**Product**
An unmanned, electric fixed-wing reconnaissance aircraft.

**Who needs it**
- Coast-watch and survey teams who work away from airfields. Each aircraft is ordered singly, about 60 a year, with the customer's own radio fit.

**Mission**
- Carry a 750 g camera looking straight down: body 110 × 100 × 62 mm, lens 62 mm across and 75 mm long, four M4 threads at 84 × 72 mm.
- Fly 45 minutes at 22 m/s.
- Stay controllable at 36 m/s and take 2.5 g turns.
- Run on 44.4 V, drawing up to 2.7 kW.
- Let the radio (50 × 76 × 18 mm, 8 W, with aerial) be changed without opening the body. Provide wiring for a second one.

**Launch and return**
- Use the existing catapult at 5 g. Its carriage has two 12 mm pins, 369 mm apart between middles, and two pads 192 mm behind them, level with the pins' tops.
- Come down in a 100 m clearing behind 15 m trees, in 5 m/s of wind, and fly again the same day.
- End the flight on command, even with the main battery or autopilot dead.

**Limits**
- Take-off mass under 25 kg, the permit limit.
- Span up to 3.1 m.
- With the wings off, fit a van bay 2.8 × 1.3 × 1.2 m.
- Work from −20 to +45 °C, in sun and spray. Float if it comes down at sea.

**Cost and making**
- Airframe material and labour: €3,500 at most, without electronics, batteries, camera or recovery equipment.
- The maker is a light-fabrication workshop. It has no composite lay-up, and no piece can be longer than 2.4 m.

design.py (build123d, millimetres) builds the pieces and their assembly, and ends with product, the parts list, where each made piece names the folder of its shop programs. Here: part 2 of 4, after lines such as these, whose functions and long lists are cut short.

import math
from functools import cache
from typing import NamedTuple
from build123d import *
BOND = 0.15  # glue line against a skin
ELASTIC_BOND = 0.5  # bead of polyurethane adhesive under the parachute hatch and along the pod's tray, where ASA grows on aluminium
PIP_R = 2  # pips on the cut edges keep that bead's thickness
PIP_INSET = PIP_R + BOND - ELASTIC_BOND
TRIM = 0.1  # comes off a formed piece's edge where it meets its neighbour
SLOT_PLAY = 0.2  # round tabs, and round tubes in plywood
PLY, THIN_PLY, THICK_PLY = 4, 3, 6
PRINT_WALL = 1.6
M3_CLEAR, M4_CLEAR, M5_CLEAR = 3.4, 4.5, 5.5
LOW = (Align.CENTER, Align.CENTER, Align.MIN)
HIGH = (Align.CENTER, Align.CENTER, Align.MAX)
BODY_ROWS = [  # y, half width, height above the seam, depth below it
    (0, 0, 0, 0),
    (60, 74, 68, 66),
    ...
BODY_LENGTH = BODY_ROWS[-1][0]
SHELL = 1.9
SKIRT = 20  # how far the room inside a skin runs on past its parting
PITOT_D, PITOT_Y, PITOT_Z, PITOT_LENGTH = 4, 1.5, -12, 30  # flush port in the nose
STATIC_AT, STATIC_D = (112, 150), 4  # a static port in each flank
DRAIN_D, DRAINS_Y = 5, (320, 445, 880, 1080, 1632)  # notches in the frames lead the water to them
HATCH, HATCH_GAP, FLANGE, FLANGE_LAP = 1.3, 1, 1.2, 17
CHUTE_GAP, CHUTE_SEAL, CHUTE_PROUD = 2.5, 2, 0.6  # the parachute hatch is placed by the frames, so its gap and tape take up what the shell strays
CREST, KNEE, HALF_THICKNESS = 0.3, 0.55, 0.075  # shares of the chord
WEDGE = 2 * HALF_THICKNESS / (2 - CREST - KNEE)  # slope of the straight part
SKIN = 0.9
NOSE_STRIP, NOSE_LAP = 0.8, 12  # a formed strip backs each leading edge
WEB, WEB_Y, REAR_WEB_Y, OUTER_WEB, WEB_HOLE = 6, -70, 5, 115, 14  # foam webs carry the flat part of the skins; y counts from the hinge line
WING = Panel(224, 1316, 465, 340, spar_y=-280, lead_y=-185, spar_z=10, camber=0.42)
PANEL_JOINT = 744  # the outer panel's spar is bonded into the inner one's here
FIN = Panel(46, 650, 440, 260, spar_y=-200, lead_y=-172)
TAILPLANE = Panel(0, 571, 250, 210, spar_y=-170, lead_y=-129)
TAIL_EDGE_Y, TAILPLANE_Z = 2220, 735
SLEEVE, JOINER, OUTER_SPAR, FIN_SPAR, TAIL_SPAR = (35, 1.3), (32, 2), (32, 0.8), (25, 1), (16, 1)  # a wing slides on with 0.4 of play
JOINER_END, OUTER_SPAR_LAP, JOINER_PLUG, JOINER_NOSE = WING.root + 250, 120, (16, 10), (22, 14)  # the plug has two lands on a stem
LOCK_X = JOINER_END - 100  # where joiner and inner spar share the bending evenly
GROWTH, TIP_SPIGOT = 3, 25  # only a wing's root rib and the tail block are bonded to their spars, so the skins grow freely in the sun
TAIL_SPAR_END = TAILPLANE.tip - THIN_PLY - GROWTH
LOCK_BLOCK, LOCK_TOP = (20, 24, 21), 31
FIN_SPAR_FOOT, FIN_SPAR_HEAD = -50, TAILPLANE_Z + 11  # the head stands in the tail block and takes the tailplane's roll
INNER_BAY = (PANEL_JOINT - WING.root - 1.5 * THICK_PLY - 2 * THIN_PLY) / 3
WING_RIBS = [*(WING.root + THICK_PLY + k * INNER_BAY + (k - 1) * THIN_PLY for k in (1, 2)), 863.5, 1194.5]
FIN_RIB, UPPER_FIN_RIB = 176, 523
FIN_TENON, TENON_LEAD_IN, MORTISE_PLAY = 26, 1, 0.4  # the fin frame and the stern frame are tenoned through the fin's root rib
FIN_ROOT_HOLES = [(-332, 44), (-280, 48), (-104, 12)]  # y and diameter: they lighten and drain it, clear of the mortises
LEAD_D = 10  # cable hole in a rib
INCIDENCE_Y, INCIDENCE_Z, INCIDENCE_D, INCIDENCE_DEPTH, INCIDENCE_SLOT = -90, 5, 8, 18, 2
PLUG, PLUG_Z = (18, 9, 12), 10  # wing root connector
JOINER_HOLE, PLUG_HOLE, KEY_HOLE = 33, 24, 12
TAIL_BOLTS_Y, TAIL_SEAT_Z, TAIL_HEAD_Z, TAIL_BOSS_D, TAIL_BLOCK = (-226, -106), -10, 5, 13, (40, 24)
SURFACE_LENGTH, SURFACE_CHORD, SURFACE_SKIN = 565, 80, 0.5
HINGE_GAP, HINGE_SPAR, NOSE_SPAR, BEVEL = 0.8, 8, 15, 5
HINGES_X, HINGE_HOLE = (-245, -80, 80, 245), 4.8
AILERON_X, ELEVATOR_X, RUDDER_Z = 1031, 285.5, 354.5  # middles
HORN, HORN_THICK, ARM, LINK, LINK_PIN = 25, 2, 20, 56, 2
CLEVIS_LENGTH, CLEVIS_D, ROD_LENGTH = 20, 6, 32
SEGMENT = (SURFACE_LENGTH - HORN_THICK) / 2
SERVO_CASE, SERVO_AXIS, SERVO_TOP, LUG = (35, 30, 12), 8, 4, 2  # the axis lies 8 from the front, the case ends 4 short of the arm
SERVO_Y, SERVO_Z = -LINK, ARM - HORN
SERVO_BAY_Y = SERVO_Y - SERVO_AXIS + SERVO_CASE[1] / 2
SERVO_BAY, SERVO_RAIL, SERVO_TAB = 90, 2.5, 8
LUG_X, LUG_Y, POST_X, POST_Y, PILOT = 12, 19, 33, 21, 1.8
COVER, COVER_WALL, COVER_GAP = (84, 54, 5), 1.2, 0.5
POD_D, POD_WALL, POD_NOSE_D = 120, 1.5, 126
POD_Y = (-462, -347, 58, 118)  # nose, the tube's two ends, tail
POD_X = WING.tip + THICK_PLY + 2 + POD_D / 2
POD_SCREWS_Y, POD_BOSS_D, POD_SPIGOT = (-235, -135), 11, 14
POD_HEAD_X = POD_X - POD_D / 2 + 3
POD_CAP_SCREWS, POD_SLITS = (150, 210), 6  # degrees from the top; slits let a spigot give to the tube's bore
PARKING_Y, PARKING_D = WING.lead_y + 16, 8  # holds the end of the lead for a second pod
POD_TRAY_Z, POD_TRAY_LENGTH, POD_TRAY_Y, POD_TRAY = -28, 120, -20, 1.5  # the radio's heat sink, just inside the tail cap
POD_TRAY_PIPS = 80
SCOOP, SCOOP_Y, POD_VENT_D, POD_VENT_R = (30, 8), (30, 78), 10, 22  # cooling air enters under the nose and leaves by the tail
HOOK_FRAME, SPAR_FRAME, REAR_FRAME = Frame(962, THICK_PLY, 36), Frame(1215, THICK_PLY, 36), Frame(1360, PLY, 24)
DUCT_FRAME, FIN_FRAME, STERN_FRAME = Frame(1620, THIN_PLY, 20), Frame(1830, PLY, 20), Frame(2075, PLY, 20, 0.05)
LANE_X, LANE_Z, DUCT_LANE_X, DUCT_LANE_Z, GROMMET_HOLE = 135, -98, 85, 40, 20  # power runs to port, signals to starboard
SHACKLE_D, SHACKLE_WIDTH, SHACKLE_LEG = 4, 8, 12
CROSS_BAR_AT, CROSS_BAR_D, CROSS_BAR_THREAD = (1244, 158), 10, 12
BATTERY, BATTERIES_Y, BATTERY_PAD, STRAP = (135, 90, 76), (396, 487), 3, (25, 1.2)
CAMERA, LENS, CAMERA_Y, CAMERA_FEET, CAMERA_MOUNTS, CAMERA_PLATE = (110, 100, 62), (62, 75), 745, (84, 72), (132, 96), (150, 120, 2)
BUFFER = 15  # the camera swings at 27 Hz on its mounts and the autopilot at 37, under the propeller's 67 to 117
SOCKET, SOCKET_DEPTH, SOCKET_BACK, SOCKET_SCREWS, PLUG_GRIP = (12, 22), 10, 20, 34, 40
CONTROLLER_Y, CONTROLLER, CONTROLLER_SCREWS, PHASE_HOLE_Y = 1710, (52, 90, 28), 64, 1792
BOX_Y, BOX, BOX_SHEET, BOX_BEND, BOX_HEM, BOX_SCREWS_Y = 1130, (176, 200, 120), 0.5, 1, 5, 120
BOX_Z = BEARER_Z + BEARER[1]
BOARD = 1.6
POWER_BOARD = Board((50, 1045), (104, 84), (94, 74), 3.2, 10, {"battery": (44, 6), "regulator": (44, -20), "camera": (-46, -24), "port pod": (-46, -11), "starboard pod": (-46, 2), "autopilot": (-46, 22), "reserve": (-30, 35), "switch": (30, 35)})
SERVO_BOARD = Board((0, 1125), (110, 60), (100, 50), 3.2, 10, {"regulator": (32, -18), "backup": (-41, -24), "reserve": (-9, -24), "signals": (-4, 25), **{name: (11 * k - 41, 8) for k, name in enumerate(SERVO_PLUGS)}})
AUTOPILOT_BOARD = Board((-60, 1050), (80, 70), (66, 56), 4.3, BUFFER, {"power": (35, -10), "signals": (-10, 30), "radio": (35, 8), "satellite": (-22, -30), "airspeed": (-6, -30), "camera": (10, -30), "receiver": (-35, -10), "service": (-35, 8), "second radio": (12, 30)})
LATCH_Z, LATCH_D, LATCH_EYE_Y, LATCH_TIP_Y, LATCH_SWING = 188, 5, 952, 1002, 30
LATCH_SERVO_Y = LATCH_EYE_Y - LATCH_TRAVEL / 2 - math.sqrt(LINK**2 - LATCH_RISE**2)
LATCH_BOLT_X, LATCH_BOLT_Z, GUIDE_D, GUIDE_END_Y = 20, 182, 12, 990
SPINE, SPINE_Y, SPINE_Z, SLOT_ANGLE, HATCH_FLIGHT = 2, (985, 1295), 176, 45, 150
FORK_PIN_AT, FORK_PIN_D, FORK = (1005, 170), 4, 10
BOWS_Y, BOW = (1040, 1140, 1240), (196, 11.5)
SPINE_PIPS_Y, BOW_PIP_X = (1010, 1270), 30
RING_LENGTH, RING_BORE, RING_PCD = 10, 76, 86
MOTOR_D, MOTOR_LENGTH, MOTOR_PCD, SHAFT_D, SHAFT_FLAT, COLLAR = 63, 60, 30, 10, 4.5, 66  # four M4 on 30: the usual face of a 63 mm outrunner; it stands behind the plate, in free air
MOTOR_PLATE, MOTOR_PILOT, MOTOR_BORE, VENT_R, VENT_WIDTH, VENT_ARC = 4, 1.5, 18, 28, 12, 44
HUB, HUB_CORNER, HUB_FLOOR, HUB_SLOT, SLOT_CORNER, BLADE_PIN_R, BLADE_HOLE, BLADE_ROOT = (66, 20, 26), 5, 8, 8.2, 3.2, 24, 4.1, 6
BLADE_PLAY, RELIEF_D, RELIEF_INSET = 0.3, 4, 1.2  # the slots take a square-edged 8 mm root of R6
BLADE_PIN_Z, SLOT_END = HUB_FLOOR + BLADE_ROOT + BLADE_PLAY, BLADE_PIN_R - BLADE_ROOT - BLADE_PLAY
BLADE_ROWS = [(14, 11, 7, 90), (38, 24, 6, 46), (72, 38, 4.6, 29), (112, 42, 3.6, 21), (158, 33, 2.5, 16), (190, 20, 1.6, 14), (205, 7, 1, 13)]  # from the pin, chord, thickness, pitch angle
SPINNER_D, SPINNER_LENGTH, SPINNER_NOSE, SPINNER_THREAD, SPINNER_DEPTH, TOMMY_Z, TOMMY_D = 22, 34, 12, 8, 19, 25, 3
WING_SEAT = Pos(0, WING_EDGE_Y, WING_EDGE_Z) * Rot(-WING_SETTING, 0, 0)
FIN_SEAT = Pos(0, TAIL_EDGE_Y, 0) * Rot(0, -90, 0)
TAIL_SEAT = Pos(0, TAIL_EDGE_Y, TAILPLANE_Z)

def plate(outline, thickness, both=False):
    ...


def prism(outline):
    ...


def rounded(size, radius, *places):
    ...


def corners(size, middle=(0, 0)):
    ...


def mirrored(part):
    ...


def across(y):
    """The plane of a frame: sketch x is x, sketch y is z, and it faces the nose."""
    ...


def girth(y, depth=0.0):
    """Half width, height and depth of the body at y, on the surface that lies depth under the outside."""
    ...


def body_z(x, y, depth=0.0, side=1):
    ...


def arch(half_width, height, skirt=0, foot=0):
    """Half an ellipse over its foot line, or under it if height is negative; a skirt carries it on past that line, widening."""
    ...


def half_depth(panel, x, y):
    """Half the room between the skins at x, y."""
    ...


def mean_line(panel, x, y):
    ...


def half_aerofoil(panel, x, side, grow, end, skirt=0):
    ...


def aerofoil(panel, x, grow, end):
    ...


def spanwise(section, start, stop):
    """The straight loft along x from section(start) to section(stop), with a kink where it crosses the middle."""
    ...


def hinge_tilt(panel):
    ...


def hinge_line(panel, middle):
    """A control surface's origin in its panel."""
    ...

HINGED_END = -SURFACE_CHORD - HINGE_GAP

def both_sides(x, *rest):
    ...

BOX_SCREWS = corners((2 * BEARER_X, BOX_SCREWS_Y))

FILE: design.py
def circuit_board(board):
    with BuildPart() as bare:
        with BuildSketch():
            RectangleRounded(*board.size, 3)
            with Locations(*corners(board.holes)):
                Circle(board.hole / 2, mode=Mode.SUBTRACT)
        extrude(amount=BOARD)
    return bare.part


def make_power_board():
    return circuit_board(POWER_BOARD)


def make_servo_board():
    return circuit_board(SERVO_BOARD)


def make_autopilot_board():
    return circuit_board(AUTOPILOT_BOARD)


# ---- Skins, ribs and spars


def servo_opening(panel, middle, shrink=0.0):
    at = (hinge_line(panel, middle) * Pos(0, SERVO_BAY_Y, -17)).position
    return rounded((COVER[0] - 2 * shrink, COVER[1] - 2 * shrink), COVER[2] - shrink, (at.X, at.Y))


def skin_room(panel, start, stop, side, end, past=5):
    return spanwise(lambda x: half_aerofoil(panel, x, side, 0, end + 5, SKIRT), start - past, stop + past)


def skin(panel, start, stop, side, end, servos=(), holes=()):
    """One side of a panel, with the openings for its servos, and holes (x, y, d)."""
    with BuildPart() as sheet:
        add(spanwise(lambda x: half_aerofoil(panel, x, side, SKIN, end), start + TRIM, stop - TRIM))
        add(skin_room(panel, start, stop, side, end), mode=Mode.SUBTRACT)
        split(bisect_by=Plane((0, 0, side * TRIM), z_dir=(0, 0, side)))
        for middle in servos:
            add(prism(servo_opening(panel, middle)), mode=Mode.SUBTRACT)
        for x, y, d in holes:
            with Locations((x, y)):
                Cylinder(d / 2, 200, mode=Mode.SUBTRACT)
    return sheet.part


SKINS = {  # panel, from, to, side, rear edge, servos, holes
    "inner upper": (WING, WING.root, PANEL_JOINT, 1, 0, (), ()),
    "inner lower": (WING, WING.root, PANEL_JOINT, -1, 0, (), [(LOCK_X, WING.spar_y, KEY_HOLE)]),
    "outer upper": (WING, PANEL_JOINT, WING.tip, 1, HINGED_END, (), ()),
    "outer lower": (WING, PANEL_JOINT, WING.tip, -1, HINGED_END, [AILERON_X], ()),
    "fin starboard": (FIN, FIN.root, FIN.tip, 1, HINGED_END, (), ()),
    "fin port": (FIN, FIN.root, FIN.tip, -1, HINGED_END, [RUDDER_Z], ()),
    "tail upper": (TAILPLANE, -TAILPLANE.tip, TAILPLANE.tip, 1, HINGED_END, (), [(0, y, KEY_HOLE) for y in TAIL_BOLTS_Y]),
    "tail lower": (TAILPLANE, -TAILPLANE.tip, TAILPLANE.tip, -1, HINGED_END, [ELEVATOR_X, -ELEVATOR_X], [(0, TAILPLANE.lead_y, LEAD_D), (0, FIN.spar_y, FIN_SPAR[0] + 1), *((0, y, TAIL_BOSS_D + 2) for y in TAIL_BOLTS_Y)]),
}


def make_port_inner_upper_skin():
    return skin(*SKINS["inner upper"])


def make_port_inner_lower_skin():
    return skin(*SKINS["inner lower"])


def make_port_outer_upper_skin():
    return skin(*SKINS["outer upper"])


def make_port_outer_lower_skin():
    return skin(*SKINS["outer lower"])


def make_starboard_inner_upper_skin():
    return mirrored(make_port_inner_upper_skin())


def make_starboard_inner_lower_skin():
    return mirrored(make_port_inner_lower_skin())


def make_starboard_outer_upper_skin():
    return mirrored(make_port_outer_upper_skin())


def make_starboard_outer_lower_skin():
    return mirrored(make_port_outer_lower_skin())


def make_port_fin_skin():
    return skin(*SKINS["fin port"])


def make_starboard_fin_skin():
    return skin(*SKINS["fin starboard"])


def make_upper_tail_skin():
    return skin(*SKINS["tail upper"])


def make_lower_tail_skin():
    return skin(*SKINS["tail lower"])


def sweep_of(panel):
    return math.atan((panel.root_chord - panel.tip_chord) / (panel.tip - panel.root))


def leading_edge(panel, hand=1):
    """Inside the nose of the root section: x runs along the leading edge, z forward."""
    return Pos(hand * panel.root, SKIN - panel.root_chord) * Rot(0, 0, hand * math.degrees(sweep_of(panel))) * Rot(90, 0, 0)


def nose_section(panel, x, depth):
    """The front of the section at x, an even depth inside the skins."""
    chord, angles, points = panel.chord(x) - SKIN, range(-60, 61, 4), []
    for angle in map(math.radians, angles):
        long, short = CREST * chord, HALF_THICKNESS * chord * (1 + math.copysign(1, angle) * panel.camber)
        inward = Vector(short * math.cos(angle), -long * math.sin(angle)).normalized()
        points.append(Vector(long * (1 - math.cos(angle)) - chord, short * math.sin(angle)) + inward * depth)
    with BuildSketch() as section:
        with BuildLine():
            Spline(*points)
            Line(points[-1], points[0])
        make_face()
    return section.sketch


def nose_room(panel, depth):
    return leading_edge(panel).inverse() * spanwise(lambda x: nose_section(panel, x, depth), max(panel.root - 30, 0), panel.tip + 30)


def nose_strip(panel, start=12):
    length = (panel.tip - panel.root - 2 * THIN_PLY) / math.cos(sweep_of(panel))
    with BuildPart() as band:
        with Locations((start, 0, -NOSE_LAP)):
            Box(length - start, 80, 2 * NOSE_LAP, align=(Align.MIN, Align.CENTER, Align.MIN))
        add(nose_room(panel, BOND), mode=Mode.INTERSECT)
        add(nose_room(panel, BOND + NOSE_STRIP), mode=Mode.SUBTRACT)
    return band.part


@cache
def make_port_nose_strip():
    return nose_strip(WING)


def make_starboard_nose_strip():
    return mirrored(make_port_nose_strip())


def make_fin_nose_strip():
    return nose_strip(FIN)


def make_tail_nose_strip():
    return nose_strip(TAILPLANE, TAIL_BLOCK[0] / 2 + 4)


def rib_outline(panel, x, spar, end=HINGED_END, hinged=False, servo=False, holes=(), lead=True, lighten=True):
    """The section that fits under the skins at x. The nose strip passes all but the end ribs. A hinged rib ends at the hinge spar; a servo rib takes the servo frame's tabs."""
    round_holes = [*holes, (panel.spar_y, panel.spar_z, spar[0] + SLOT_PLAY)]
    if lead and not (servo and panel is TAILPLANE):
        round_holes.append((*mean_line(panel, x, panel.lead_y), LEAD_D))
    taken = [*round_holes, (panel.lead_y, 0, PLUG[0]), (SERVO_BAY_Y - SURFACE_CHORD, 0, 60 * servo)]
    for y in range(round(-panel.chord(x)) + 20, -104, 2) if lighten else ():
        d = 2 * round(half_depth(panel, x, y)) - 16
        if d >= 14 and all(abs(y - other) > (d + size) / 2 + 8 for other, _, size in taken if size):
            taken.append((*mean_line(panel, x, y), d))
            round_holes.append(taken[-1])
    with BuildSketch() as relief:
        with Locations((SKIN - panel.chord(x), 0)):
            Rectangle(2 * (NOSE_LAP / math.cos(sweep_of(panel)) + 1), 80)
        add(nose_section(panel, x, 2 * BOND + NOSE_STRIP), mode=Mode.SUBTRACT)
    with BuildSketch() as outline:
        add(aerofoil(panel, x, -BOND, end))
        if panel.root + THICK_PLY < x < panel.tip:
            add(relief.sketch, mode=Mode.SUBTRACT)
        for y, z, d in round_holes:
            with Locations((y, z)):
                Circle(d / 2, mode=Mode.SUBTRACT)
        with Locations(Rot(0, 0, -hinge_tilt(panel)) * Pos(-SURFACE_CHORD, 0)):
            if hinged:
                with Locations((-HINGE_GAP - HINGE_SPAR, 0)):
                    Rectangle(40, 60, align=(Align.MIN, Align.CENTER), mode=Mode.SUBTRACT)
            if servo:
                with Locations((SERVO_BAY_Y, SERVO_Z)):
                    Circle(3.5, mode=Mode.SUBTRACT)
                    with Locations(*both_sides(POST_Y, (LUG + SERVO_RAIL) / 2)):
                        Rectangle(SERVO_TAB + 0.3, SERVO_RAIL + 0.3, mode=Mode.SUBTRACT)
    return outline.sketch


def rib(panel, x, spar, thick=THIN_PLY, **features):
    """x is its inboard face; the outboard one is the smaller."""
    return plate(rib_outline(panel, x + thick, spar, **features), thick)


def servo_ribs(middle):
    return middle - SERVO_BAY / 2 - THIN_PLY, middle + SERVO_BAY / 2


FULL_CHORD = -24  # where a rib ends that runs on to the trailing edge
JOINT_RIB_X, END_RIB_X = PANEL_JOINT - THICK_PLY / 2, WING.tip - THIN_PLY
POD_NUTS = [(y, WING.spar_z, M4_CLEAR) for y in POD_SCREWS_Y]


def make_root_rib():
    with BuildPart() as root:
        add(rib(WING, WING.root, SLEEVE, THICK_PLY, end=FULL_CHORD, lead=False))
        with BuildSketch():
            with Locations((INCIDENCE_Y, INCIDENCE_Z)):
                SlotCenterToCenter(INCIDENCE_SLOT, INCIDENCE_D + SLOT_PLAY)
        extrude(amount=THICK_PLY, mode=Mode.SUBTRACT)
        with Locations((WING.lead_y, PLUG_Z)):
            Box(PLUG[0] + SLOT_PLAY, PLUG[1] + SLOT_PLAY, 20, mode=Mode.SUBTRACT)
    return root.part


def make_first_wing_rib():
    return rib(WING, WING_RIBS[0], SLEEVE, end=FULL_CHORD)


def make_second_wing_rib():
    return rib(WING, WING_RIBS[1], SLEEVE, end=FULL_CHORD)


def make_joint_rib():
    return rib(WING, JOINT_RIB_X, SLEEVE, THICK_PLY, end=FULL_CHORD)


def make_third_wing_rib():
    return rib(WING, WING_RIBS[2], OUTER_SPAR, hinged=True)


def make_inner_aileron_rib():
    return rib(WING, servo_ribs(AILERON_X)[0], OUTER_SPAR, hinged=True, servo=True)


def make_outer_aileron_rib():
    return rib(WING, servo_ribs(AILERON_X)[1], OUTER_SPAR, hinged=True, servo=True)


def make_fourth_wing_rib():
    return rib(WING, WING_RIBS[3], OUTER_SPAR, hinged=True)


def make_end_rib():
    return rib(WING, END_RIB_X, OUTER_SPAR, hinged=True, holes=POD_NUTS, lighten=False)


def make_wing_tip():
    with BuildPart() as tip:
        with BuildSketch():
            add(aerofoil(WING, WING.tip, SKIN, -4))
            for y, z, d in [*POD_NUTS, (*mean_line(WING, WING.tip, WING.lead_y), LEAD_D), (PARKING_Y, WING.spar_z, PARKING_D + SLOT_PLAY)]:
                with Locations((y, z)):
                    Circle(d / 2, mode=Mode.SUBTRACT)
        extrude(amount=THICK_PLY)
    return tip.part


def make_fin_root_rib():
    """Passes the tail's pitching moment from the skins to the tenons of two frames."""
    with BuildPart() as root:
        add(rib(FIN, FIN.root, FIN_SPAR, THICK_PLY, holes=[(y, 0, d) for y, d in FIN_ROOT_HOLES], lighten=False))
        for station in (FIN_FRAME, STERN_FRAME):
            with Locations((station.middle - TAIL_EDGE_Y, 0)):
                Box(station.thick + MORTISE_PLAY, FIN_TENON + MORTISE_PLAY, THICK_PLY, align=LOW, mode=Mode.SUBTRACT)
    return root.part


def make_fin_rib():
    return rib(FIN, FIN_RIB, FIN_SPAR, hinged=True)


def make_lower_rudder_rib():
    return rib(FIN, servo_ribs(RUDDER_Z)[0], FIN_SPAR, hinged=True, servo=True)


def make_upper_rudder_rib():
    return rib(FIN, servo_ribs(RUDDER_Z)[1], FIN_SPAR, hinged=True, servo=True)


def make_upper_fin_rib():
    return rib(FIN, UPPER_FIN_RIB, FIN_SPAR, hinged=True)


def make_fin_tip_rib():
    return rib(FIN, FIN.tip - THIN_PLY, FIN_SPAR)


def make_inner_elevator_rib():
    return rib(TAILPLANE, servo_ribs(ELEVATOR_X)[0], TAIL_SPAR, hinged=True, servo=True)


def make_outer_elevator_rib():
    return rib(TAILPLANE, servo_ribs(ELEVATOR_X)[1], TAIL_SPAR, hinged=True, servo=True)


def make_tail_tip_rib():
    return rib(TAILPLANE, TAILPLANE.tip - THIN_PLY, TAIL_SPAR, lead=False, lighten=False)


def make_tail_tip():
    return plate(aerofoil(TAILPLANE, TAILPLANE.tip, SKIN, -4), THIN_PLY)


TUBES = {  # diameter and wall, from and to along x, cross holes and their diameter
    "joiner": (JOINER, -JOINER_END, JOINER_END, (LOCK_X, -LOCK_X), M5_CLEAR),
    "inner spar": (SLEEVE, 0, JOINT_RIB_X + THICK_PLY - WING.root, [LOCK_X - WING.root], M5_CLEAR),
    "outer spar": (OUTER_SPAR, 0, END_RIB_X - GROWTH - PANEL_JOINT + OUTER_SPAR_LAP, (), 0),
    "fin spar": (FIN_SPAR, FIN_SPAR_FOOT, FIN_SPAR_HEAD, (), 0),
    "tail spar": (TAIL_SPAR, -TAIL_SPAR_END, TAIL_SPAR_END, (), 0),
    "pitot tube": ((PITOT_D, 0.5), 0, PITOT_LENGTH, (), 0),
}


def tube(section, start, stop, holes, hole):
    with BuildPart() as length:
        with BuildSketch(Plane.YZ.offset(start)):
            Circle(section[0] / 2)
            Circle(section[0] / 2 - section[1], mode=Mode.SUBTRACT)
        extrude(amount=stop - start)
        for x in holes:
            with Locations((x, 0)):
                Hole(hole / 2)
    return length.part


def make_joiner():
    return tube(*TUBES["joiner"])


def make_inner_spar():
    return tube(*TUBES["inner spar"])


def make_outer_spar():
    return tube(*TUBES["outer spar"])


def make_fin_spar():
    return tube(*TUBES["fin spar"])


def make_tail_spar():
    return tube(*TUBES["tail spar"])


def make_pitot_tube():
    return tube(*TUBES["pitot tube"])


def make_joiner_plug():
    """Stops on the joiner's end, leads the wing on, and keeps the wing screw from crushing the tube. Its origin is on that screw."""
    land, stem = JOINER_PLUG
    start, end, bore = -land / 2, JOINER_END - LOCK_X, JOINER[0] / 2 - JOINER[1] - BOND
    with BuildPart() as plug:
        with BuildSketch():
            Polygon((start, 0), (end + JOINER_NOSE[1], 0), (end + JOINER_NOSE[1], JOINER_NOSE[0] / 2), (end + 2, JOINER[0] / 2 - 0.3), (end, JOINER[0] / 2 - 0.3), (end, bore), (start + 1, bore), (start, bore - 1), align=None)
            Polygon((start + land, stem / 2), (end - land, stem / 2), (end - land, bore - 1), (end - land + 1, bore), (start + land, bore), align=None, mode=Mode.SUBTRACT)
        revolve(axis=Axis.X)
        Hole(M5_CLEAR / 2 + 0.5)
    return plug.part


def spar_spigot(spar):
    """Bonded in the last rib; it slides in the spar."""
    bore = spar[0] / 2 - spar[1] - 0.2
    with BuildPart() as spigot:
        Cylinder(spar[0] / 2, THIN_PLY, align=LOW)
        Cylinder(bore, TIP_SPIGOT, align=HIGH)
        chamfer(spigot.edges().sort_by(Axis.Z)[0], 1)
        Cylinder(bore - 2.5, TIP_SPIGOT, align=HIGH, mode=Mode.SUBTRACT)
    return spigot.part


def make_tip_spigot():
    return spar_spigot(OUTER_SPAR)


def make_tail_spigot():
    return spar_spigot(TAIL_SPAR)


def make_lock_block():
    """Sits on the inner spar, and holds the insert for the screw that pins wing and joiner together."""
    with BuildPart() as block:
        with Locations((0, 0, LOCK_TOP)):
            Box(*LOCK_BLOCK, align=HIGH)
            fillet(block.edges().filter_by(Axis.Z), 4)
            CounterBoreHole(M5_CLEAR / 2, 3, 10)  # for an M5 heat-set insert
        Cylinder(SLEEVE[0] / 2 + 0.1, LOCK_BLOCK[0], rotation=(0, 90, 0), mode=Mode.SUBTRACT)
    return block.part


CAP_SLEEVE = 40


def make_fin_cap():
    """Carries the tailplane on the fin's spar; its origin is the tailplane's."""
    seat, floor = TAIL_SEAT.inverse() * FIN_SEAT, FIN.tip - TAILPLANE_Z
    with BuildPart() as cap:
        add(seat * spanwise(lambda x: aerofoil(FIN, x, SKIN, HINGED_END), FIN.tip, TAILPLANE_Z - 2))
        add(seat * spanwise(lambda x: aerofoil(FIN, x, SKIN - PRINT_WALL, HINGED_END - PRINT_WALL), FIN.tip + 2, TAILPLANE_Z), mode=Mode.SUBTRACT)
        add(spanwise(lambda x: aerofoil(TAILPLANE, x, SKIN + 0.8, 0), -40, 40), mode=Mode.SUBTRACT)
        with Locations((0, FIN.spar_y, floor)):
            Cylinder(FIN_SPAR[0] / 2 + 2.5, CAP_SLEEVE, align=LOW)
        with Locations(*[(0, y, TAIL_SEAT_Z) for y in TAIL_BOLTS_Y]):
            Cylinder(TAIL_BOSS_D / 2, TAIL_SEAT_Z - floor, align=HIGH)
            Hole(3, 13)  # for an M5 heat-set insert
        with Locations((0, FIN.spar_y, floor)):
            Cylinder(FIN_SPAR[0] / 2 + 0.15, CAP_SLEEVE, align=LOW, mode=Mode.SUBTRACT)
        with Locations((0, FIN.lead_y, floor)):
            Cylinder(LEAD_D / 2, 6, mode=Mode.SUBTRACT)
    return cap.part


def make_tail_block():
    with BuildPart() as block:
        with BuildSketch(Plane.YZ):
            add(aerofoil(TAILPLANE, TAIL_BLOCK[0] / 2, -BOND, HINGED_END - HINGE_SPAR))
            for y, d in ((TAILPLANE.spar_y, TAIL_SPAR[0] + 0.3), (TAILPLANE.lead_y - 4, 24)):
                with Locations((y, 0)):
                    Circle(d / 2, mode=Mode.SUBTRACT)
        extrude(amount=TAIL_BLOCK[0] / 2, both=True)
        with Locations(*both_sides(TAIL_BLOCK[1] / 2 + 10, TAILPLANE.spar_y + TAIL_SPAR[0])):
            Box(20, 100, 60, align=(Align.CENTER, Align.MIN, Align.CENTER), mode=Mode.SUBTRACT)
        with Locations((0, TAILPLANE.lead_y)):
            Cylinder(LEAD_D / 2, 30, align=HIGH, mode=Mode.SUBTRACT)
        with Locations((0, FIN.spar_y, FIN_SPAR_HEAD - TAILPLANE_Z + 1)):
            Cylinder(FIN_SPAR[0] / 2 + 0.2, 40, align=HIGH, mode=Mode.SUBTRACT)
        for y in TAIL_BOLTS_Y:
            with Locations((0, y, TAIL_SEAT_Z)):
                Cylinder(TAIL_BOSS_D / 2 + 0.2, 20, align=HIGH, mode=Mode.SUBTRACT)
                Hole(M5_CLEAR / 2)
            with Locations((0, y, TAIL_HEAD_Z)):
                Cylinder(5, 20, align=LOW, mode=Mode.SUBTRACT)
    return block.part


# ---- Control surfaces and their linkage


def wedge(y, grow):
    return (SURFACE_CHORD - y) * WEDGE + grow


def symmetric(*upper):
    return [*upper, *((y, -z) for y, z in reversed(upper))]


CORE = SKIN - SURFACE_SKIN
HINGE_SPAR_SECTION = symmetric(*((y, wedge(y, -BOND)) for y in (-HINGE_GAP, -HINGE_GAP - HINGE_SPAR)))
NOSE_SPAR_SECTION = symmetric((NOSE_SPAR, wedge(NOSE_SPAR, CORE)), (BEVEL, wedge(BEVEL, CORE)), (HINGE_GAP, 1.5))
CORE_SECTION = symmetric(*((y, wedge(y, CORE)) for y in (SURFACE_CHORD, NOSE_SPAR)))


def strip(section, length, hinged=False):
    with BuildPart() as bar:
        with BuildSketch(Plane.YZ):
            Polygon(*section, align=None)
        extrude(amount=length / 2, both=True)
        if hinged:
            with Locations(*[(x, 0) for x in HINGES_X]):
                Cylinder(HINGE_HOLE / 2, 60, rotation=(90, 0, 0), mode=Mode.SUBTRACT)
    return bar.part


def make_hinge_spar():
    return strip(HINGE_SPAR_SECTION, SURFACE_LENGTH, hinged=True)


def make_nose_spar():
    return strip(NOSE_SPAR_SECTION, SURFACE_LENGTH, hinged=True)


def make_surface_core():
    return strip(CORE_SECTION, SEGMENT)

WEBS = {  # section and length; a web is also the spacer that sets its ribs
    "inner web": (symmetric(*((y, wedge(y, -BOND)) for y in (WEB_Y + WEB / 2, WEB_Y - WEB / 2))), math.floor(INNER_BAY)),
    "rear web": (symmetric(*((y, wedge(y, -BOND)) for y in (REAR_WEB_Y + WEB / 2, REAR_WEB_Y - WEB / 2))), math.floor(INNER_BAY)),
    "outer web": (symmetric(*((y, wedge(y, -BOND)) for y in (WEB_Y + WEB / 2, WEB_Y - WEB / 2))), OUTER_WEB),
    "trailing strip": (symmetric(*((y, wedge(y, -BOND)) for y in (SURFACE_CHORD - 6, SURFACE_CHORD + FULL_CHORD + 1))), PANEL_JOINT - WING.root - 2),
}


def make_inner_web():
    return strip(*WEBS["inner web"])


def make_rear_web():
    return strip(*WEBS["rear web"])


def make_outer_web():
    with BuildPart() as web:
        add(strip(*WEBS["outer web"]))
        with Locations((0, WEB_Y)):
            Cylinder(WEB_HOLE / 2, 2 * WEB, rotation=(90, 0, 0), mode=Mode.SUBTRACT)
    return web.part


def make_trailing_strip():
    return strip(*WEBS["trailing strip"])


def make_surface_skin():
    with BuildPart() as sheet:
        Box(SEGMENT, SURFACE_CHORD - BEVEL, SURFACE_SKIN, align=(Align.CENTER, Align.MAX, Align.MIN))
    return sheet.part


HORN_HOLE = LINK_PIN + 0.1


def horn_outline():
    """A rib between the two cores, with a lobe that reaches forward under the nose spar."""
    tail = SURFACE_CHORD - 10
    with BuildSketch() as outline:
        Polygon(
            (NOSE_SPAR, wedge(NOSE_SPAR, SKIN)), (NOSE_SPAR, -wedge(NOSE_SPAR, CORE)), (BEVEL + 1, -wedge(BEVEL + 1, CORE)), (BEVEL + 1.5, -14), (-3.5, 2 - HORN), (2.5, -3 - HORN),
            (32, -wedge(32, SKIN)), (tail, -wedge(tail, SKIN)), (tail, wedge(tail, SKIN)), align=None,
        )
        with Locations((0, -HORN)):
            Circle(4.1)
    return outline.sketch


def make_horn():
    with BuildPart() as horn:
        add(plate(horn_outline(), HORN_THICK))
        with Locations((0, -HORN)):
            Hole(HORN_HOLE / 2)
    return horn.part


def servo_seat(length):
    """Two angle rails for the servo's lugs, bridged at their ends. The origin is on the servo's axis, in the plane of its arm."""
    middle, case = SERVO_BAY_Y - SERVO_Y, SERVO_CASE[1] + 0.6
    with BuildPart() as seat:
        with Locations((0, middle, LUG / 2)):
            Box(length, 2 * POST_Y + SERVO_TAB, SERVO_RAIL, align=LOW)
            Box(length, case + 2 * PRINT_WALL, 8, align=LOW)
            with Locations(*corners((2 * LUG_X, 2 * LUG_Y)), *corners((2 * POST_X, 2 * POST_Y))):
                Cylinder(3.2, 8, align=LOW)
                Hole(PILOT / 2)
        with Locations((0, middle)):
            Box(length, case, SERVO_CASE[2] + 1, mode=Mode.SUBTRACT)
            Box(length - 20, case, 20, mode=Mode.SUBTRACT)
    return seat.part


def make_servo_frame():
    with BuildPart() as seat:
        add(servo_seat(SERVO_BAY))
        with Locations((0, SERVO_BAY_Y - SERVO_Y, LUG / 2)):
            with GridLocations(SERVO_BAY + THIN_PLY, 2 * POST_Y, 2, 2):
                Box(THIN_PLY, SERVO_TAB, SERVO_RAIL, align=LOW)
    return seat.part


POST_HEAD_Z = SERVO_Z + LUG / 2 - 2


def cover_posts(hand):
    return [(-hand * POST_X, SERVO_BAY_Y - POST_Y), (hand * POST_X, SERVO_BAY_Y + POST_Y)]


def servo_cover(panel, middle):
    """Lies flush in the skin, on two posts; the servo's arm swings through its slot."""
    seat = hinge_line(panel, middle).inverse()
    outside, inside = [seat * spanwise(lambda x: aerofoil(panel, x, grow, -20), middle - 60, middle + 60) for grow in (SKIN, SKIN - COVER_WALL)]
    with BuildPart() as cover:
        add(seat * plate(servo_opening(panel, middle, COVER_GAP), -60))
        add(inside, mode=Mode.SUBTRACT)
        with Locations(*[(x, y, SERVO_Z + LUG / 2) for x, y in cover_posts(1)]):
            Cylinder(4, 30, align=HIGH)
        add(outside, mode=Mode.INTERSECT)
        with Locations(*[(x, y, POST_HEAD_Z) for x, y in cover_posts(1)]):
            Cylinder(2.6, 30, align=HIGH, mode=Mode.SUBTRACT)
            Hole(1.25)
        with BuildSketch():
            with Locations((0, SERVO_Y + 3)):
                RectangleRounded(CLEVIS_D + 2, 40, 2)
        extrude(amount=-40, mode=Mode.SUBTRACT)
    return cover.part


@cache
def make_port_aileron_cover():
    return servo_cover(WING, AILERON_X)


@cache
def make_port_elevator_cover():
    return servo_cover(TAILPLANE, ELEVATOR_X)


def make_starboard_aileron_cover():
    return mirrored(make_port_aileron_cover())


def make_starboard_elevator_cover():
    return mirrored(make_port_elevator_cover())


def make_rudder_cover():
    return servo_cover(FIN, RUDDER_Z)


# ---- Pod. Its origin is on its axis, level with the wing's trailing edge.

POD_BORE = POD_D - 2 * POD_WALL
POD_SEAT = WING_SEAT * Pos(POD_X, 0, WING.spar_z)
POD_CAP_SCREW_Y = POD_Y[2] - POD_SPIGOT / 2
POD_HOLES = [  # degrees from the top toward port, y, diameter
    *((270, y, POD_BOSS_D + 1) for y in POD_SCREWS_Y),
    (270, WING.lead_y, LEAD_D),
    *((90, y, 8) for y in POD_SCREWS_Y),
    *((angle, POD_CAP_SCREW_Y, 3.2) for angle in POD_CAP_SCREWS),
    (180, POD_Y[2] - 2 * POD_SPIGOT, DRAIN_D),
]


def on_pod(angle, y):
    return Pos(0, y) * Rot(0, angle, 0) * Pos(0, 0, POD_D / 2)


def make_pod_tube():
    with BuildPart() as barrel:
        with BuildSketch(across(POD_Y[2])):
            Circle(POD_D / 2)
            Circle(POD_BORE / 2, mode=Mode.SUBTRACT)
        extrude(amount=POD_Y[2] - POD_Y[1])
        for angle, y, d in POD_HOLES:
            with Locations(on_pod(angle, y)):
                Hole(d / 2, 10)
    return barrel.part


def pod_cap(length, diameter, edge, spigot_wall):
    """A blunt cup along +y from the tube's end, with a spigot that enters the tube."""
    spigot = POD_BORE / 2 - 0.15
    with BuildPart() as cap:
        for wall, mode in ((0, Mode.ADD), (PRINT_WALL, Mode.SUBTRACT)):
            points = [(0, 0), (POD_D / 2 - wall, 0), (diameter / 2 - wall, length / 3), (diameter / 2 - wall, length - wall - 5), (0, length - wall)]
            with BuildSketch() as profile:
                Polygon(*points, align=None)
                fillet(profile.vertices().sort_by_distance((*points[3], 0))[0], edge - wall)
            revolve(axis=Axis.Y, mode=mode)
        with BuildSketch():
            Polygon((spigot - spigot_wall, -POD_SPIGOT), (spigot - 0.8, -POD_SPIGOT), (spigot, 1 - POD_SPIGOT), (spigot, 0), (POD_D / 2 - 0.5, 0), (POD_D / 2 - 0.5, 4), (spigot - spigot_wall, 1), align=None)
        revolve(axis=Axis.Y)
        with Locations(*[on_pod(360 * k / POD_SLITS, -POD_SPIGOT / 2 - 1) for k in range(POD_SLITS)]):
            Box(2, POD_SPIGOT, 10, mode=Mode.SUBTRACT)
    return cap.part


def make_pod_nose():
    (width, height), (start, mouth), skin_z = SCOOP, SCOOP_Y, -POD_NOSE_D / 2
    with BuildPart() as scoop:
        with BuildSketch(Plane.YZ):
            Polygon((start, skin_z + 6), (start, skin_z + 3), (mouth - 16, skin_z - height - PRINT_WALL), (mouth, skin_z - height - PRINT_WALL), (mouth, skin_z + 6), align=None)
        extrude(amount=width / 2 + PRINT_WALL, both=True)
        Cylinder(POD_NOSE_D / 2 - 1, 200, rotation=(90, 0, 0), mode=Mode.SUBTRACT)
    with BuildPart() as cap:
        add(pod_cap(POD_Y[1] - POD_Y[0], POD_NOSE_D, 26, PRINT_WALL))
        add(scoop.part)
        with BuildSketch(Plane.YZ):
            Polygon((start + 4, skin_z + 8), (start + 4, skin_z + 3.5), (mouth - 16, skin_z - height), (mouth + 1, skin_z - height), (mouth + 1, skin_z - 0.1), (mouth - 10, skin_z - 0.1), (mouth - 16, skin_z + 8), align=None)
        extrude(amount=width / 2, both=True, mode=Mode.SUBTRACT)
    return cap.part


def make_pod_tail():
    with BuildPart() as cap:
        add(pod_cap(POD_Y[3] - POD_Y[2], POD_D, 14, PRINT_WALL))
        for angle in POD_CAP_SCREWS:
            with Locations(on_pod(angle, -POD_SPIGOT / 2) * Pos(0, 0, -POD_WALL - 1)):
                Cylinder(4, 7, align=HIGH)
                Cylinder(1.2, 20, mode=Mode.SUBTRACT)
        with BuildSketch(across(POD_Y[3] - POD_Y[2] + 1)):
            with PolarLocations(POD_VENT_R, 4, 45):
                Circle(POD_VENT_D / 2)
        extrude(amount=10, mode=Mode.SUBTRACT)
    return cap.part


def make_pod_saddle():
    """Between the flat wing tip and the round pod; its origin is the wing's."""
    face = WING.tip + THICK_PLY
    with BuildPart() as saddle:
        with BuildSketch(Plane.YZ.offset(face)):
            add(aerofoil(WING, WING.tip, SKIN, -SURFACE_CHORD))
        extrude(amount=12)
        with Locations((POD_X, 0, WING.spar_z)):
            Cylinder(POD_D / 2 + 0.1, 800, rotation=(90, 0, 0), mode=Mode.SUBTRACT)
        with BuildSketch(Plane.YZ.offset(face)):
            with Locations(*[nut[:2] for nut in POD_NUTS]):
                Circle(POD_BOSS_D / 2)
        extrude(amount=POD_HEAD_X - face)
        with BuildSketch(Plane.YZ.offset(face)):
            with Locations(*[nut[:2] for nut in POD_NUTS]):
                Circle(M4_CLEAR / 2)
            with Locations((WING.lead_y, WING.spar_z)):
                Circle(LEAD_D / 2 + 1)
        extrude(amount=12, mode=Mode.SUBTRACT)
    return saddle.part


def make_pod_tray():
    width = 2 * math.sqrt((POD_BORE / 2 - ELASTIC_BOND) ** 2 - POD_TRAY_Z**2)
    with BuildPart() as deck:
        with BuildSketch():
            RectangleRounded(width, POD_TRAY_LENGTH, 3)
            with GridLocations(width - 2 * PIP_INSET, POD_TRAY_PIPS, 2, 2):
                Circle(PIP_R)
        extrude(amount=POD_TRAY)
    return deck.part


# ---- Parachute latch and hatch

LATCH_SERVO = Pos(0, LATCH_SERVO_Y, LATCH_Z - ARM) * Rot(0, 180, 0)
LATCH_FLAT, LATCH_HEAD, LATCH_LEAD_IN = 10, 3, 1.5
HATCH_INSIDE = HATCH - CHUTE_PROUD + ELASTIC_BOND
HATCH_WAY = (0, round(math.cos(math.radians(SLOT_ANGLE)), 6), round(math.sin(math.radians(SLOT_ANGLE)), 6))


def latch_foot():
    with BuildSketch() as foot:
        with Locations((0, LATCH_BOLT_Z)):
            RectangleRounded(2 * LATCH_BOLT_X + 14, 30, 5)
        with Locations(*both_sides(LATCH_BOLT_X, LATCH_BOLT_Z)):
            Circle(M3_CLEAR / 2, mode=Mode.SUBTRACT)
    return foot.sketch


def make_latch_bracket():
    seat_top = LATCH_Z - ARM - LUG / 2
    rear_rail = LATCH_SERVO_Y + SERVO_BAY_Y - SERVO_Y + POST_Y
    with BuildPart() as bracket:
        add(LATCH_SERVO * servo_seat(SERVO_BAY))
        with BuildSketch(across(HOOK_FRAME.y)):
            add(latch_foot())
            with Locations((0, seat_top - 4)):
                Rectangle(2 * LATCH_BOLT_X + 14, 24)
            with Locations((0, LATCH_Z)):
                Circle(GUIDE_D / 2, mode=Mode.SUBTRACT)
        extrude(amount=3)
        with BuildSketch(Plane.YZ):
            Polygon((rear_rail, seat_top), (rear_rail, seat_top - 8), (HOOK_FRAME.y, seat_top - 16), (HOOK_FRAME.y, seat_top), align=None)
        web = extrude(amount=1.5, both=True, mode=Mode.PRIVATE)
        with Locations(*both_sides(LATCH_BOLT_X + 3, 0)):
            add(web)
    return bracket.part


def make_latch_guide():
    (y, z), gap = FORK_PIN_AT, SPINE / 2 + 0.3
    with BuildPart() as guide:
        with BuildSketch(across(HOOK_FRAME.back)):
            add(latch_foot())
        extrude(amount=-3)
        with BuildSketch(across(GUIDE_END_Y)):
            with Locations((0, LATCH_Z)):
                Circle(GUIDE_D / 2)
        extrude(amount=GUIDE_END_Y - HOOK_FRAME.y)
        with BuildSketch(Plane.YZ):  # the fork that leads the hatch's spine
            Polygon((HOOK_FRAME.back, LATCH_Z), (HOOK_FRAME.back, z - 3), (y, z - 6), (y, z + 6), (GUIDE_END_Y, z + 10), (GUIDE_END_Y, LATCH_Z), align=None)
            with Locations(FORK_PIN_AT):
                Circle(6.5)
                Circle(FORK_PIN_D / 2 + 0.1, mode=Mode.SUBTRACT)
        extrude(amount=FORK / 2, both=True)
        with BuildSketch():
            Polygon(*both_sides(gap, GUIDE_END_Y)[::-1], (gap, y + 3), (gap + 2, y + 7), (-gap - 2, y + 7), (-gap, y + 3), align=None)
        extrude(amount=LATCH_Z, mode=Mode.SUBTRACT)
        with Locations(across(HOOK_FRAME.y).location * Pos(0, LATCH_Z)):
            CounterSinkHole(LATCH_D / 2 + 0.15, LATCH_D / 2 + 0.8, 60, 90)
    return guide.part


def make_latch_pin():
    """Along z from its eye. A dry film of PTFE lets the servo draw it under the hatch's load."""
    with BuildPart() as pin:
        with Locations((0, 0, -LATCH_HEAD)):
            Cylinder(LATCH_D / 2, LATCH_TIP_Y - LATCH_EYE_Y + LATCH_HEAD, align=LOW)
        chamfer(pin.edges().sort_by(Axis.Z)[-1], LATCH_LEAD_IN)
        with Locations(*both_sides(HORN_THICK / 2 + 2, 0, -LATCH_HEAD)):
            Box(4, 10, LATCH_FLAT, align=LOW, mode=Mode.SUBTRACT)
        Cylinder(HORN_HOLE / 2, 10, rotation=(0, 90, 0), mode=Mode.SUBTRACT)
    return pin.part


def bow_top(y):
    return body_z(0, y + PLY, HATCH_INSIDE)


def make_hatch_spine():
    """In the body's side view. The pilot chute's spring bears on it and loads one flank of each slot; the play lies at the other."""
    start, stop = SPINE_Y
    back = [(y, body_z(0, y, HATCH_INSIDE)) for y in (stop + (start - stop) * k / 4 for k in range(5))]
    ledge, nose, toe = LATCH_Z - LATCH_D / 2, GUIDE_END_Y + 2, FORK_PIN_AT[1] - 12
    heel_y, heel_z = CROSS_BAR_AT[0] + 12, CROSS_BAR_AT[1] - 11
    with BuildPart() as spine:
        with BuildSketch():
            with BuildLine():
                Spline(*back)
                Polyline(
                    back[-1], (start, LATCH_Z + 8), (LATCH_TIP_Y + 4, LATCH_Z + 8), (LATCH_TIP_Y + 4, ledge), (nose, ledge), (nose, toe), (nose + 24, toe), (nose + 42, SPINE_Z),
                    (heel_y - 32, SPINE_Z), (heel_y - 22, heel_z), (heel_y, heel_z), (stop, heel_z + stop - heel_y), back[0],
                )
            make_face()
            with Locations(*[(y, body_z(0, y, HATCH_INSIDE + PIP_INSET)) for y in SPINE_PIPS_Y]):
                Circle(PIP_R)
            for at, d, slack in ((FORK_PIN_AT, FORK_PIN_D, -0.2), (CROSS_BAR_AT, CROSS_BAR_D, 0.2)):
                with Locations(Pos(*at) * Rot(0, 0, SLOT_ANGLE) * Pos(-14, slack)):
                    SlotCenterToCenter(30, d + 0.42, mode=Mode.SUBTRACT)
            for y in BOWS_Y:
                with Locations((y + PLY / 2, bow_top(y) - BOW[1])):
                    Rectangle(PLY + SLOT_PLAY, 2 * BOW[1], align=(Align.CENTER, Align.MIN), mode=Mode.SUBTRACT)
            with Locations((BOX_Y - 40, SPINE_Z + 12)):
                Circle(3, mode=Mode.SUBTRACT)  # for the lanyard to the pilot chute
        extrude(amount=SPINE)
    return spine.part


def make_hatch_bow():
    """Presses the hatch's sides on the seal. Its origin is the middle of its back."""
    y = BOWS_Y[-1] + PLY
    with BuildPart() as bow:
        with BuildSketch():
            with Locations((0, -bow_top(BOWS_Y[-1]))):
                add(arch(*girth(y, HATCH_INSIDE)[:2]))
                add(arch(*girth(y, HATCH_INSIDE + BOW[1])[:2]), mode=Mode.SUBTRACT)
                with Locations(*both_sides(BOW_PIP_X, body_z(BOW_PIP_X, y, HATCH_INSIDE + PIP_INSET))):
                    Circle(PIP_R)
            Rectangle(BOW[0], 120, mode=Mode.INTERSECT)
        extrude(amount=PLY)
    return bow.part


# ---- Drive. z is the shaft's axis, pointing aft.

RING_RADII = [round(girth(y, SHELL + 0.1)[0], 2) for y in (BODY_LENGTH - RING_LENGTH, BODY_LENGTH)]
PLATE_D, PILOT_D = 2 * BODY_ROWS[-1][1], RING_BORE - 0.1
EDGE_BREAK = 0.5


def bolt_circle(diameter, start=45):
    return [(diameter / 2 * math.cos(math.radians(start + 90 * k)), diameter / 2 * math.sin(math.radians(start + 90 * k))) for k in range(4)]


def make_tail_ring():
    bore = RING_BORE / 2
    with BuildPart() as ring:
        with BuildSketch(Plane.XZ):
            Polygon((bore, -RING_LENGTH), (RING_RADII[0], -RING_LENGTH), (RING_RADII[1], 0), (bore + EDGE_BREAK, 0), (bore, -EDGE_BREAK), align=None)
        revolve(axis=Axis.Z)
        with Locations(*bolt_circle(RING_PCD)):
            Hole(2)  # tapped M4
    return ring.part


def vent_arcs():
    return [Edge.make_circle(VENT_R, start_angle=90 * k - VENT_ARC / 2, end_angle=90 * k + VENT_ARC / 2) for k in range(4)]


def make_motor_plate():
    with BuildPart() as mount:
        Cylinder(PLATE_D / 2, MOTOR_PLATE, align=LOW)
        Cylinder(PILOT_D / 2, MOTOR_PILOT, align=HIGH)
        Hole(MOTOR_BORE / 2)
        with Locations(*bolt_circle(RING_PCD), *bolt_circle(MOTOR_PCD)):
            Hole(M4_CLEAR / 2)
        with BuildSketch():
            for arc in vent_arcs():
                SlotArc(arc, VENT_WIDTH)
        extrude(amount=10, both=True, mode=Mode.SUBTRACT)
    return mount.part


SLOT_RELIEFS = corners((2 * (SLOT_END + RELIEF_INSET), HUB_SLOT - 2 * RELIEF_INSET))


def make_hub():
    """The slot's floor stops a blade open, and its inner wall stops it folded; drilled reliefs clear its corners."""
    with BuildPart() as hub:
        with BuildSketch():
            RectangleRounded(*HUB[:2], HUB_CORNER)
        extrude(amount=HUB[2])
        with BuildSketch(Plane.XY.offset(HUB_FLOOR)):
            with Locations(*both_sides(SLOT_END + 15, 0)):
                RectangleRounded(30, HUB_SLOT, SLOT_CORNER)
            with Locations(*SLOT_RELIEFS):
                Circle(RELIEF_D / 2)
        extrude(amount=HUB[2], mode=Mode.SUBTRACT)
        Hole(SHAFT_D / 2)
        with Locations(*both_sides(BLADE_PIN_R, 0, BLADE_PIN_Z)):
            Cylinder(BLADE_HOLE / 2, HUB[1], rotation=(90, 0, 0), mode=Mode.SUBTRACT)
        with Locations((0, HUB[1] / 2, BLADE_PIN_Z)):
            Cylinder(2, HUB[1], rotation=(90, 0, 0), mode=Mode.SUBTRACT)  # tapped M4, for the set screw
    return hub.part


SPINNER_TIP_R = 4


def make_spinner_nut():
    with BuildPart() as nut:
        with BuildSketch(Plane.XZ):
            with BuildLine():
                Polyline((SPINNER_TIP_R, SPINNER_LENGTH), (0, SPINNER_LENGTH), (0, 0), (SPINNER_D / 2, 0), (SPINNER_D / 2, SPINNER_NOSE))
                TangentArc((SPINNER_D / 2, SPINNER_NOSE), (SPINNER_TIP_R, SPINNER_LENGTH), tangent=(0, 1))
            make_face()
        revolve(axis=Axis.Z)
        Cylinder(SPINNER_THREAD / 2, SPINNER_DEPTH - 4, align=LOW, mode=Mode.SUBTRACT)  # tapped M8
        Cylinder(3.4, SPINNER_DEPTH, align=LOW, mode=Mode.SUBTRACT)
        with Locations((0, 0, TOMMY_Z)):
            Cylinder(TOMMY_D / 2, SPINNER_D, rotation=(0, 90, 0), mode=Mode.SUBTRACT)
    return nut.part


# ---- Bought units

STUD_START, STUD_END = COLLAR + HUB[2] - 1, COLLAR + HUB[2] + 12


def make_motor_stator():
    with BuildPart() as stator:
        Cylinder(MOTOR_D / 2, 8, align=LOW)
        Cylinder(12, MOTOR_LENGTH - 8, align=LOW)  # holds the two sealed bearings
        with Locations((0, 0, 12)):
            Cylinder(26, 36, align=LOW)
            with PolarLocations(22, 12):
                Box(14, 2, 36, align=LOW, mode=Mode.SUBTRACT)
        Hole(SHAFT_D / 2 + 0.05)
        with Locations((0, 0, 8)):
            with Locations(*bolt_circle(MOTOR_PCD)):
                Hole(2, 8)
            with PolarLocations(24, 4):
                Hole(4.5, 8)
    return stator.part


def make_motor_rotor():
    with BuildPart() as rotor:
        with Locations((0, 0, 9)):
            Cylinder(MOTOR_D / 2, MOTOR_LENGTH - 9, align=LOW)
            Cylinder(26.5, MOTOR_LENGTH - 14, align=LOW, mode=Mode.SUBTRACT)
        with Locations((0, 0, MOTOR_LENGTH)):
            with PolarLocations(20, 6):
                Cylinder(6, 12, mode=Mode.SUBTRACT)
            Cylinder(9, COLLAR - MOTOR_LENGTH, align=LOW)
        Cylinder(SHAFT_D / 2 - 0.01, STUD_START, align=LOW)
        Cylinder(7, 2, align=HIGH)  # the retaining ring
        Cylinder(SPINNER_THREAD / 2, STUD_END, align=LOW)
        with Locations((0, SHAFT_FLAT + 1, COLLAR + BLADE_PIN_Z)):
            Box(SHAFT_D, 2, 10, mode=Mode.SUBTRACT)
    return rotor.part


def make_blade():
    """Along x from its pin; an 8 mm root, as folding blades have."""
    with BuildPart() as blade:
        with BuildSketch(Plane.XZ):
            with Locations((BLADE_ROWS[0][0] / 2, 0)):
                SlotCenterToCenter(BLADE_ROWS[0][0], 2 * BLADE_ROOT)
        extrude(amount=4, both=True)
        for x, chord, thickness, pitch in BLADE_ROWS:
            with BuildSketch(Plane.YZ.offset(x)):
                Ellipse(chord / 2, thickness / 2, rotation=-pitch)
        loft()
        Cylinder(BLADE_HOLE / 2, 10, rotation=(90, 0, 0), mode=Mode.SUBTRACT)
    return blade.part


def make_servo_case():
    middle = SERVO_BAY_Y - SERVO_Y
    with BuildPart() as case:
        with Locations((-SERVO_TOP - SERVO_CASE[0] / 2, middle)):
            Box(*SERVO_CASE)
        fillet(case.edges().filter_by(Axis.X), 1)
        with BuildSketch():
            with Locations((-LUG_X, middle)):
                SlotCenterToCenter(2 * LUG_Y, 7, rotation=90)
                with GridLocations(0, 2 * LUG_Y, 1, 2):
                    Circle(1.2, mode=Mode.SUBTRACT)
        extrude(amount=LUG / 2, both=True)
        with Locations(Pos(-SERVO_TOP, 0) * Rot(0, 90, 0)):
            Cylinder(4.5, 2, align=LOW)
            Cylinder(2.55, 10, mode=Mode.SUBTRACT)
    return case.part


def make_servo_output():
    """The splined shaft with its arm."""
    with BuildPart() as output:
        with BuildSketch(Plane.YZ):
            Circle(4.2)
            Polygon((-4.2, 0), (-3, -ARM), (3, -ARM), (4.2, 0), align=None)
            with Locations((0, -ARM)):
                Circle(3)
                Circle(LINK_PIN / 2 + 0.03, mode=Mode.SUBTRACT)
        extrude(amount=HORN_THICK / 2, both=True)
        with Locations(Pos(2.5, 0) * Rot(0, 90, 0)):
            Cylinder(2.5, SERVO_TOP + 7.4, align=HIGH)
    return output.part


def make_clevis():
    with BuildPart() as clevis:
        with BuildSketch(across(CLEVIS_LENGTH)):
            Circle(CLEVIS_D / 2)
        extrude(amount=CLEVIS_LENGTH + 3)
        Box(HORN_THICK + 0.2, 20, 10, mode=Mode.SUBTRACT)
        Cylinder(LINK_PIN / 2, 10, rotation=(0, 90, 0), mode=Mode.SUBTRACT)
        with Locations((0, CLEVIS_LENGTH)):
            Cylinder(1.5, CLEVIS_LENGTH, rotation=(90, 0, 0), mode=Mode.SUBTRACT)
    return clevis.part


def make_hinge_fork():
    with BuildPart() as fork:
        with BuildSketch(across(-1.2)):
            Circle(HINGE_HOLE / 2 - 0.05)
        extrude(amount=15)
        Sphere(2.3)
        Box(1.5, 5.6, 6, mode=Mode.SUBTRACT)
        Cylinder(0.6, 3, rotation=(0, 90, 0))
    return fork.part


def make_hinge_tongue():
    with BuildPart() as tongue:
        with BuildSketch(across(NOSE_SPAR - 1)):
            Circle(HINGE_HOLE / 2 - 0.05)
        extrude(amount=NOSE_SPAR - 4)
        with BuildSketch(Plane.YZ):
            with Locations((2, 0)):
                SlotCenterToCenter(4, 3.2)
            Circle(0.63, mode=Mode.SUBTRACT)
        extrude(amount=0.7, both=True)
    return tongue.part


def case(size, edge):
    with BuildPart() as box:
        Box(*size, align=LOW)
        fillet(box.edges().filter_by(Axis.Z), edge)
    return box.part


def lugged(size, spacing, hole=M3_CLEAR):
    """A case with a flat lug at each side."""
    with BuildPart() as unit:
        add(case(size, 3))
        with BuildSketch():
            SlotCenterToCenter(spacing, 10)
            with GridLocations(spacing, 0, 2, 1):
                Circle(hole / 2, mode=Mode.SUBTRACT)
        extrude(amount=2)
    return unit.part


def make_motor_controller():
    with BuildPart() as controller:
        add(lugged(CONTROLLER, CONTROLLER_SCREWS, M4_CLEAR))
        with Locations((0, 0, CONTROLLER[2])):
            with GridLocations(6, 0, 8, 1):
                Box(3.5, CONTROLLER[1], 10, align=HIGH, mode=Mode.SUBTRACT)
    return controller.part


FUSE, REGULATOR, RECEIVER, AIRSPEED, RADIO, SATELLITE = (48, 24, 22), (60, 34, 16), (24, 40, 10), (24, 20, 10), (50, 76, 18), (50, 16)


def make_arming_socket():
    with BuildPart() as socket:
        add(lugged((*SOCKET[::-1], SOCKET_BACK), SOCKET_SCREWS))
        Box(*SOCKET[::-1], SOCKET_DEPTH, align=HIGH)
        with Locations((0, 0, -SOCKET_DEPTH)):
            Box(SOCKET[1] - 3, SOCKET[0] - 3, 12, align=LOW, mode=Mode.SUBTRACT)
    return socket.part


def make_arming_plug():
    with BuildPart() as plug:
        Box(SOCKET[1] - 2.96, SOCKET[0] - 2.96, 12, align=LOW)
        Box(*SOCKET[::-1], PLUG_GRIP, align=HIGH)
        with Locations((0, 0, 8 - PLUG_GRIP)):
            Cylinder(4, SOCKET[0], rotation=(90, 0, 0), mode=Mode.SUBTRACT)
    return plug.part


STATIC_STEM = 14


def make_static_port():
    with BuildPart() as port:
        Cone(10, 8, 0.5, align=LOW)
        Cylinder(STATIC_D / 2, STATIC_STEM, align=HIGH)
        Hole(0.6)
    return port.part


def make_shackle():
    """Its pin lies along x, and its bow toward +y."""
    half = (SHACKLE_WIDTH + SHACKLE_D) / 2
    with BuildPart() as shackle:
        with BuildLine() as path:
            Line((half, 0), (half, SHACKLE_LEG))
            CenterArc((0, SHACKLE_LEG), half, 0, 180)
            Line((-half, SHACKLE_LEG), (-half, 0))
        with BuildSketch(Plane.XZ):
            with Locations((half, 0)):
                Circle(SHACKLE_D / 2 - 0.05)
        sweep(path=path.wire())
        with Locations(*both_sides(half, 0)):
            Cylinder(SHACKLE_D, SHACKLE_D, rotation=(0, 90, 0))
        Cylinder(SHACKLE_D / 2, 4 * half, rotation=(0, 90, 0), mode=Mode.SUBTRACT)
    return shackle.part


def make_wing_socket():
    with BuildPart() as socket:
        Box(*PLUG, align=HIGH)
        Box(PLUG[0] - 3.6, PLUG[1] - 3.6, 6.5, align=HIGH, mode=Mode.SUBTRACT)
    return socket.part


def make_wing_plug():
    with BuildPart() as plug:
        Box(*PLUG, align=LOW)
        Box(PLUG[0] - 4, PLUG[1] - 4, 6, align=HIGH)
        chamfer(plug.edges().group_by(Axis.Z)[0], 0.8)
    return plug.part


def make_satellite_receiver():
    with BuildPart() as puck:
        Cylinder(SATELLITE[0] / 2, SATELLITE[1], align=LOW)
        fillet(puck.edges().sort_by(Axis.Z)[-1], 5)
    return puck.part


def make_radio():
    with BuildPart() as radio:
        add(case(RADIO, 3))
        with BuildSketch(across(-RADIO[1] / 2)):
            with Locations((0, RADIO[2] / 2)):
                Circle(4.5)
        extrude(amount=170)  # the aerial
    return radio.part


def make_camera():
    with BuildPart() as camera:
        add(case(CAMERA, 8))
        Cylinder(LENS[0] / 2, LENS[1], align=HIGH)
        with Locations((0, 0, -LENS[1])):
            Cone(LENS[0] / 2 - 4, LENS[0] / 2 - 12, 8, align=LOW, mode=Mode.SUBTRACT)
        with Locations(*corners(CAMERA_FEET)):
            Cylinder(2, 8, align=LOW, mode=Mode.SUBTRACT)
    return camera.part


PACK = (BOX[0] - 2, BOX[1] - 2, 150)
PACK_TOP = BOX_Z + BOX_SHEET + PACK[2]


def make_parachute():
    with BuildPart() as pack:
        Box(*PACK, align=LOW)
        fillet(pack.edges(), 22)
        with Locations((0, 0, PACK[2])):
            Cylinder(45, SPINE_Z - PACK_TOP, align=LOW)  # the sprung pilot chute presses on the hatch's spine with 60 N
        with Locations(*BOX_SCREWS):
            Cylinder(6, 4, align=LOW, mode=Mode.SUBTRACT)  # the bag gives over the screws' heads
    return pack.part


def strap(width, height):
    """Round a battery and the tray under it."""
    with BuildPart() as band:
        with BuildSketch(Plane.XZ):
            with Locations((0, (height + PLY) / 2)):
                RectangleRounded(width + 2 * STRAP[1], height + PLY + 2 * STRAP[1], STRAP[1])
                Rectangle(width, height + PLY, mode=Mode.SUBTRACT)
        extrude(amount=STRAP[0] / 2, both=True)
    return band.part


def make_grommet():
    with BuildPart() as grommet:
        Cylinder(GROMMET_HOLE / 2 + 2.5, 2, align=HIGH)
        Cylinder(GROMMET_HOLE / 2, THICK_PLY + 1, align=LOW)
        chamfer(grommet.edges().sort_by(Axis.Z)[-1], 0.8)
        Hole(GROMMET_HOLE / 2 - 2)
    return grommet.part


def make_buffer_end():
    with BuildPart() as end:
        Cylinder(BUFFER / 2 - 0.3, 1.5, align=LOW)
        Cylinder(2, 10, align=HIGH)
    return end.part


def make_buffer_rubber():
    with BuildPart() as rubber:
        with Locations((0, 0, BUFFER / 2)):
            Cylinder(BUFFER / 2, BUFFER - 3)
    return rubber.part


def make_ball_damper():
    """A hollow ball with a barbed stem at each end, for the tray and the board."""
    top = BUFFER + BOARD
    with BuildPart() as damper:
        with BuildSketch(Plane.XZ):
            with BuildLine():
                Polyline((4, BUFFER), (2.1, BUFFER), (2.1, top), (2.7, top), (1.8, top + 2.5), (1, top + 2.5), (1, BUFFER - 1), (3.5, BUFFER - 1))
                ThreePointArc((3.5, BUFFER - 1), (6, BUFFER / 2), (3.5, 1))
                Polyline((3.5, 1), (1, 1), (1, -PLY - 2.5), (1.8, -PLY - 2.5), (2.8, -PLY), (2.2, -PLY), (2.2, 0), (4, 0))
                ThreePointArc((4, 0), (7, BUFFER / 2), (4, BUFFER))
            make_face()
        revolve(axis=Axis.Z)
    return damper.part


# ---- Standard fasteners

CAP_HEADS = {3: (5.5, 3, 2.5), 4: (7, 4, 3), 5: (8.5, 5, 4)}  # ISO 4762: diameter, height, key
BUTTON_HEADS = {3: (5.7, 1.65, 2), 4: (7.6, 2.2, 2.5)}  # ISO 7380
PAN_HEADS = {2.2: (4.2, 1.8), 2.9: (5.5, 2.4)}
LOCK_NUTS = {3: (5.5, 2.4, 4), 4: (7, 3.2, 5), 5: (8, 4.7, 6.2)}  # ISO 10511: across flats, thread, height


def socket_screw(d, length, heads):
    diameter, height, key = heads[d]
    with BuildPart() as screw:
        Cylinder(diameter / 2, height, align=LOW)
        fillet(screw.edges().sort_by(Axis.Z)[-1], 0.8 * height if heads is BUTTON_HEADS else 0.1 * d)
        Cylinder(d / 2, length, align=HIGH)
        chamfer(screw.edges().sort_by(Axis.Z)[0], 0.12 * d)
        with BuildSketch(Plane.XY.offset(height)):
            RegularPolygon(key / 2, 6, major_radius=False)
        extrude(amount=-0.55 * height, mode=Mode.SUBTRACT)
    return screw.part


def tapping_screw(d, length):
    diameter, height = PAN_HEADS[d]
    with BuildPart() as screw:
        Cylinder(diameter / 2, height, align=LOW)
        fillet(screw.edges().sort_by(Axis.Z)[-1], 0.4 * height)
        Cylinder(d / 2, length, align=HIGH)
        chamfer(screw.edges().sort_by(Axis.Z)[0], 0.38 * d)
        with Locations((0, 0, height)):
            Box(d, d / 4, height, mode=Mode.SUBTRACT)
            Box(d / 4, d, height, mode=Mode.SUBTRACT)
    return screw.part
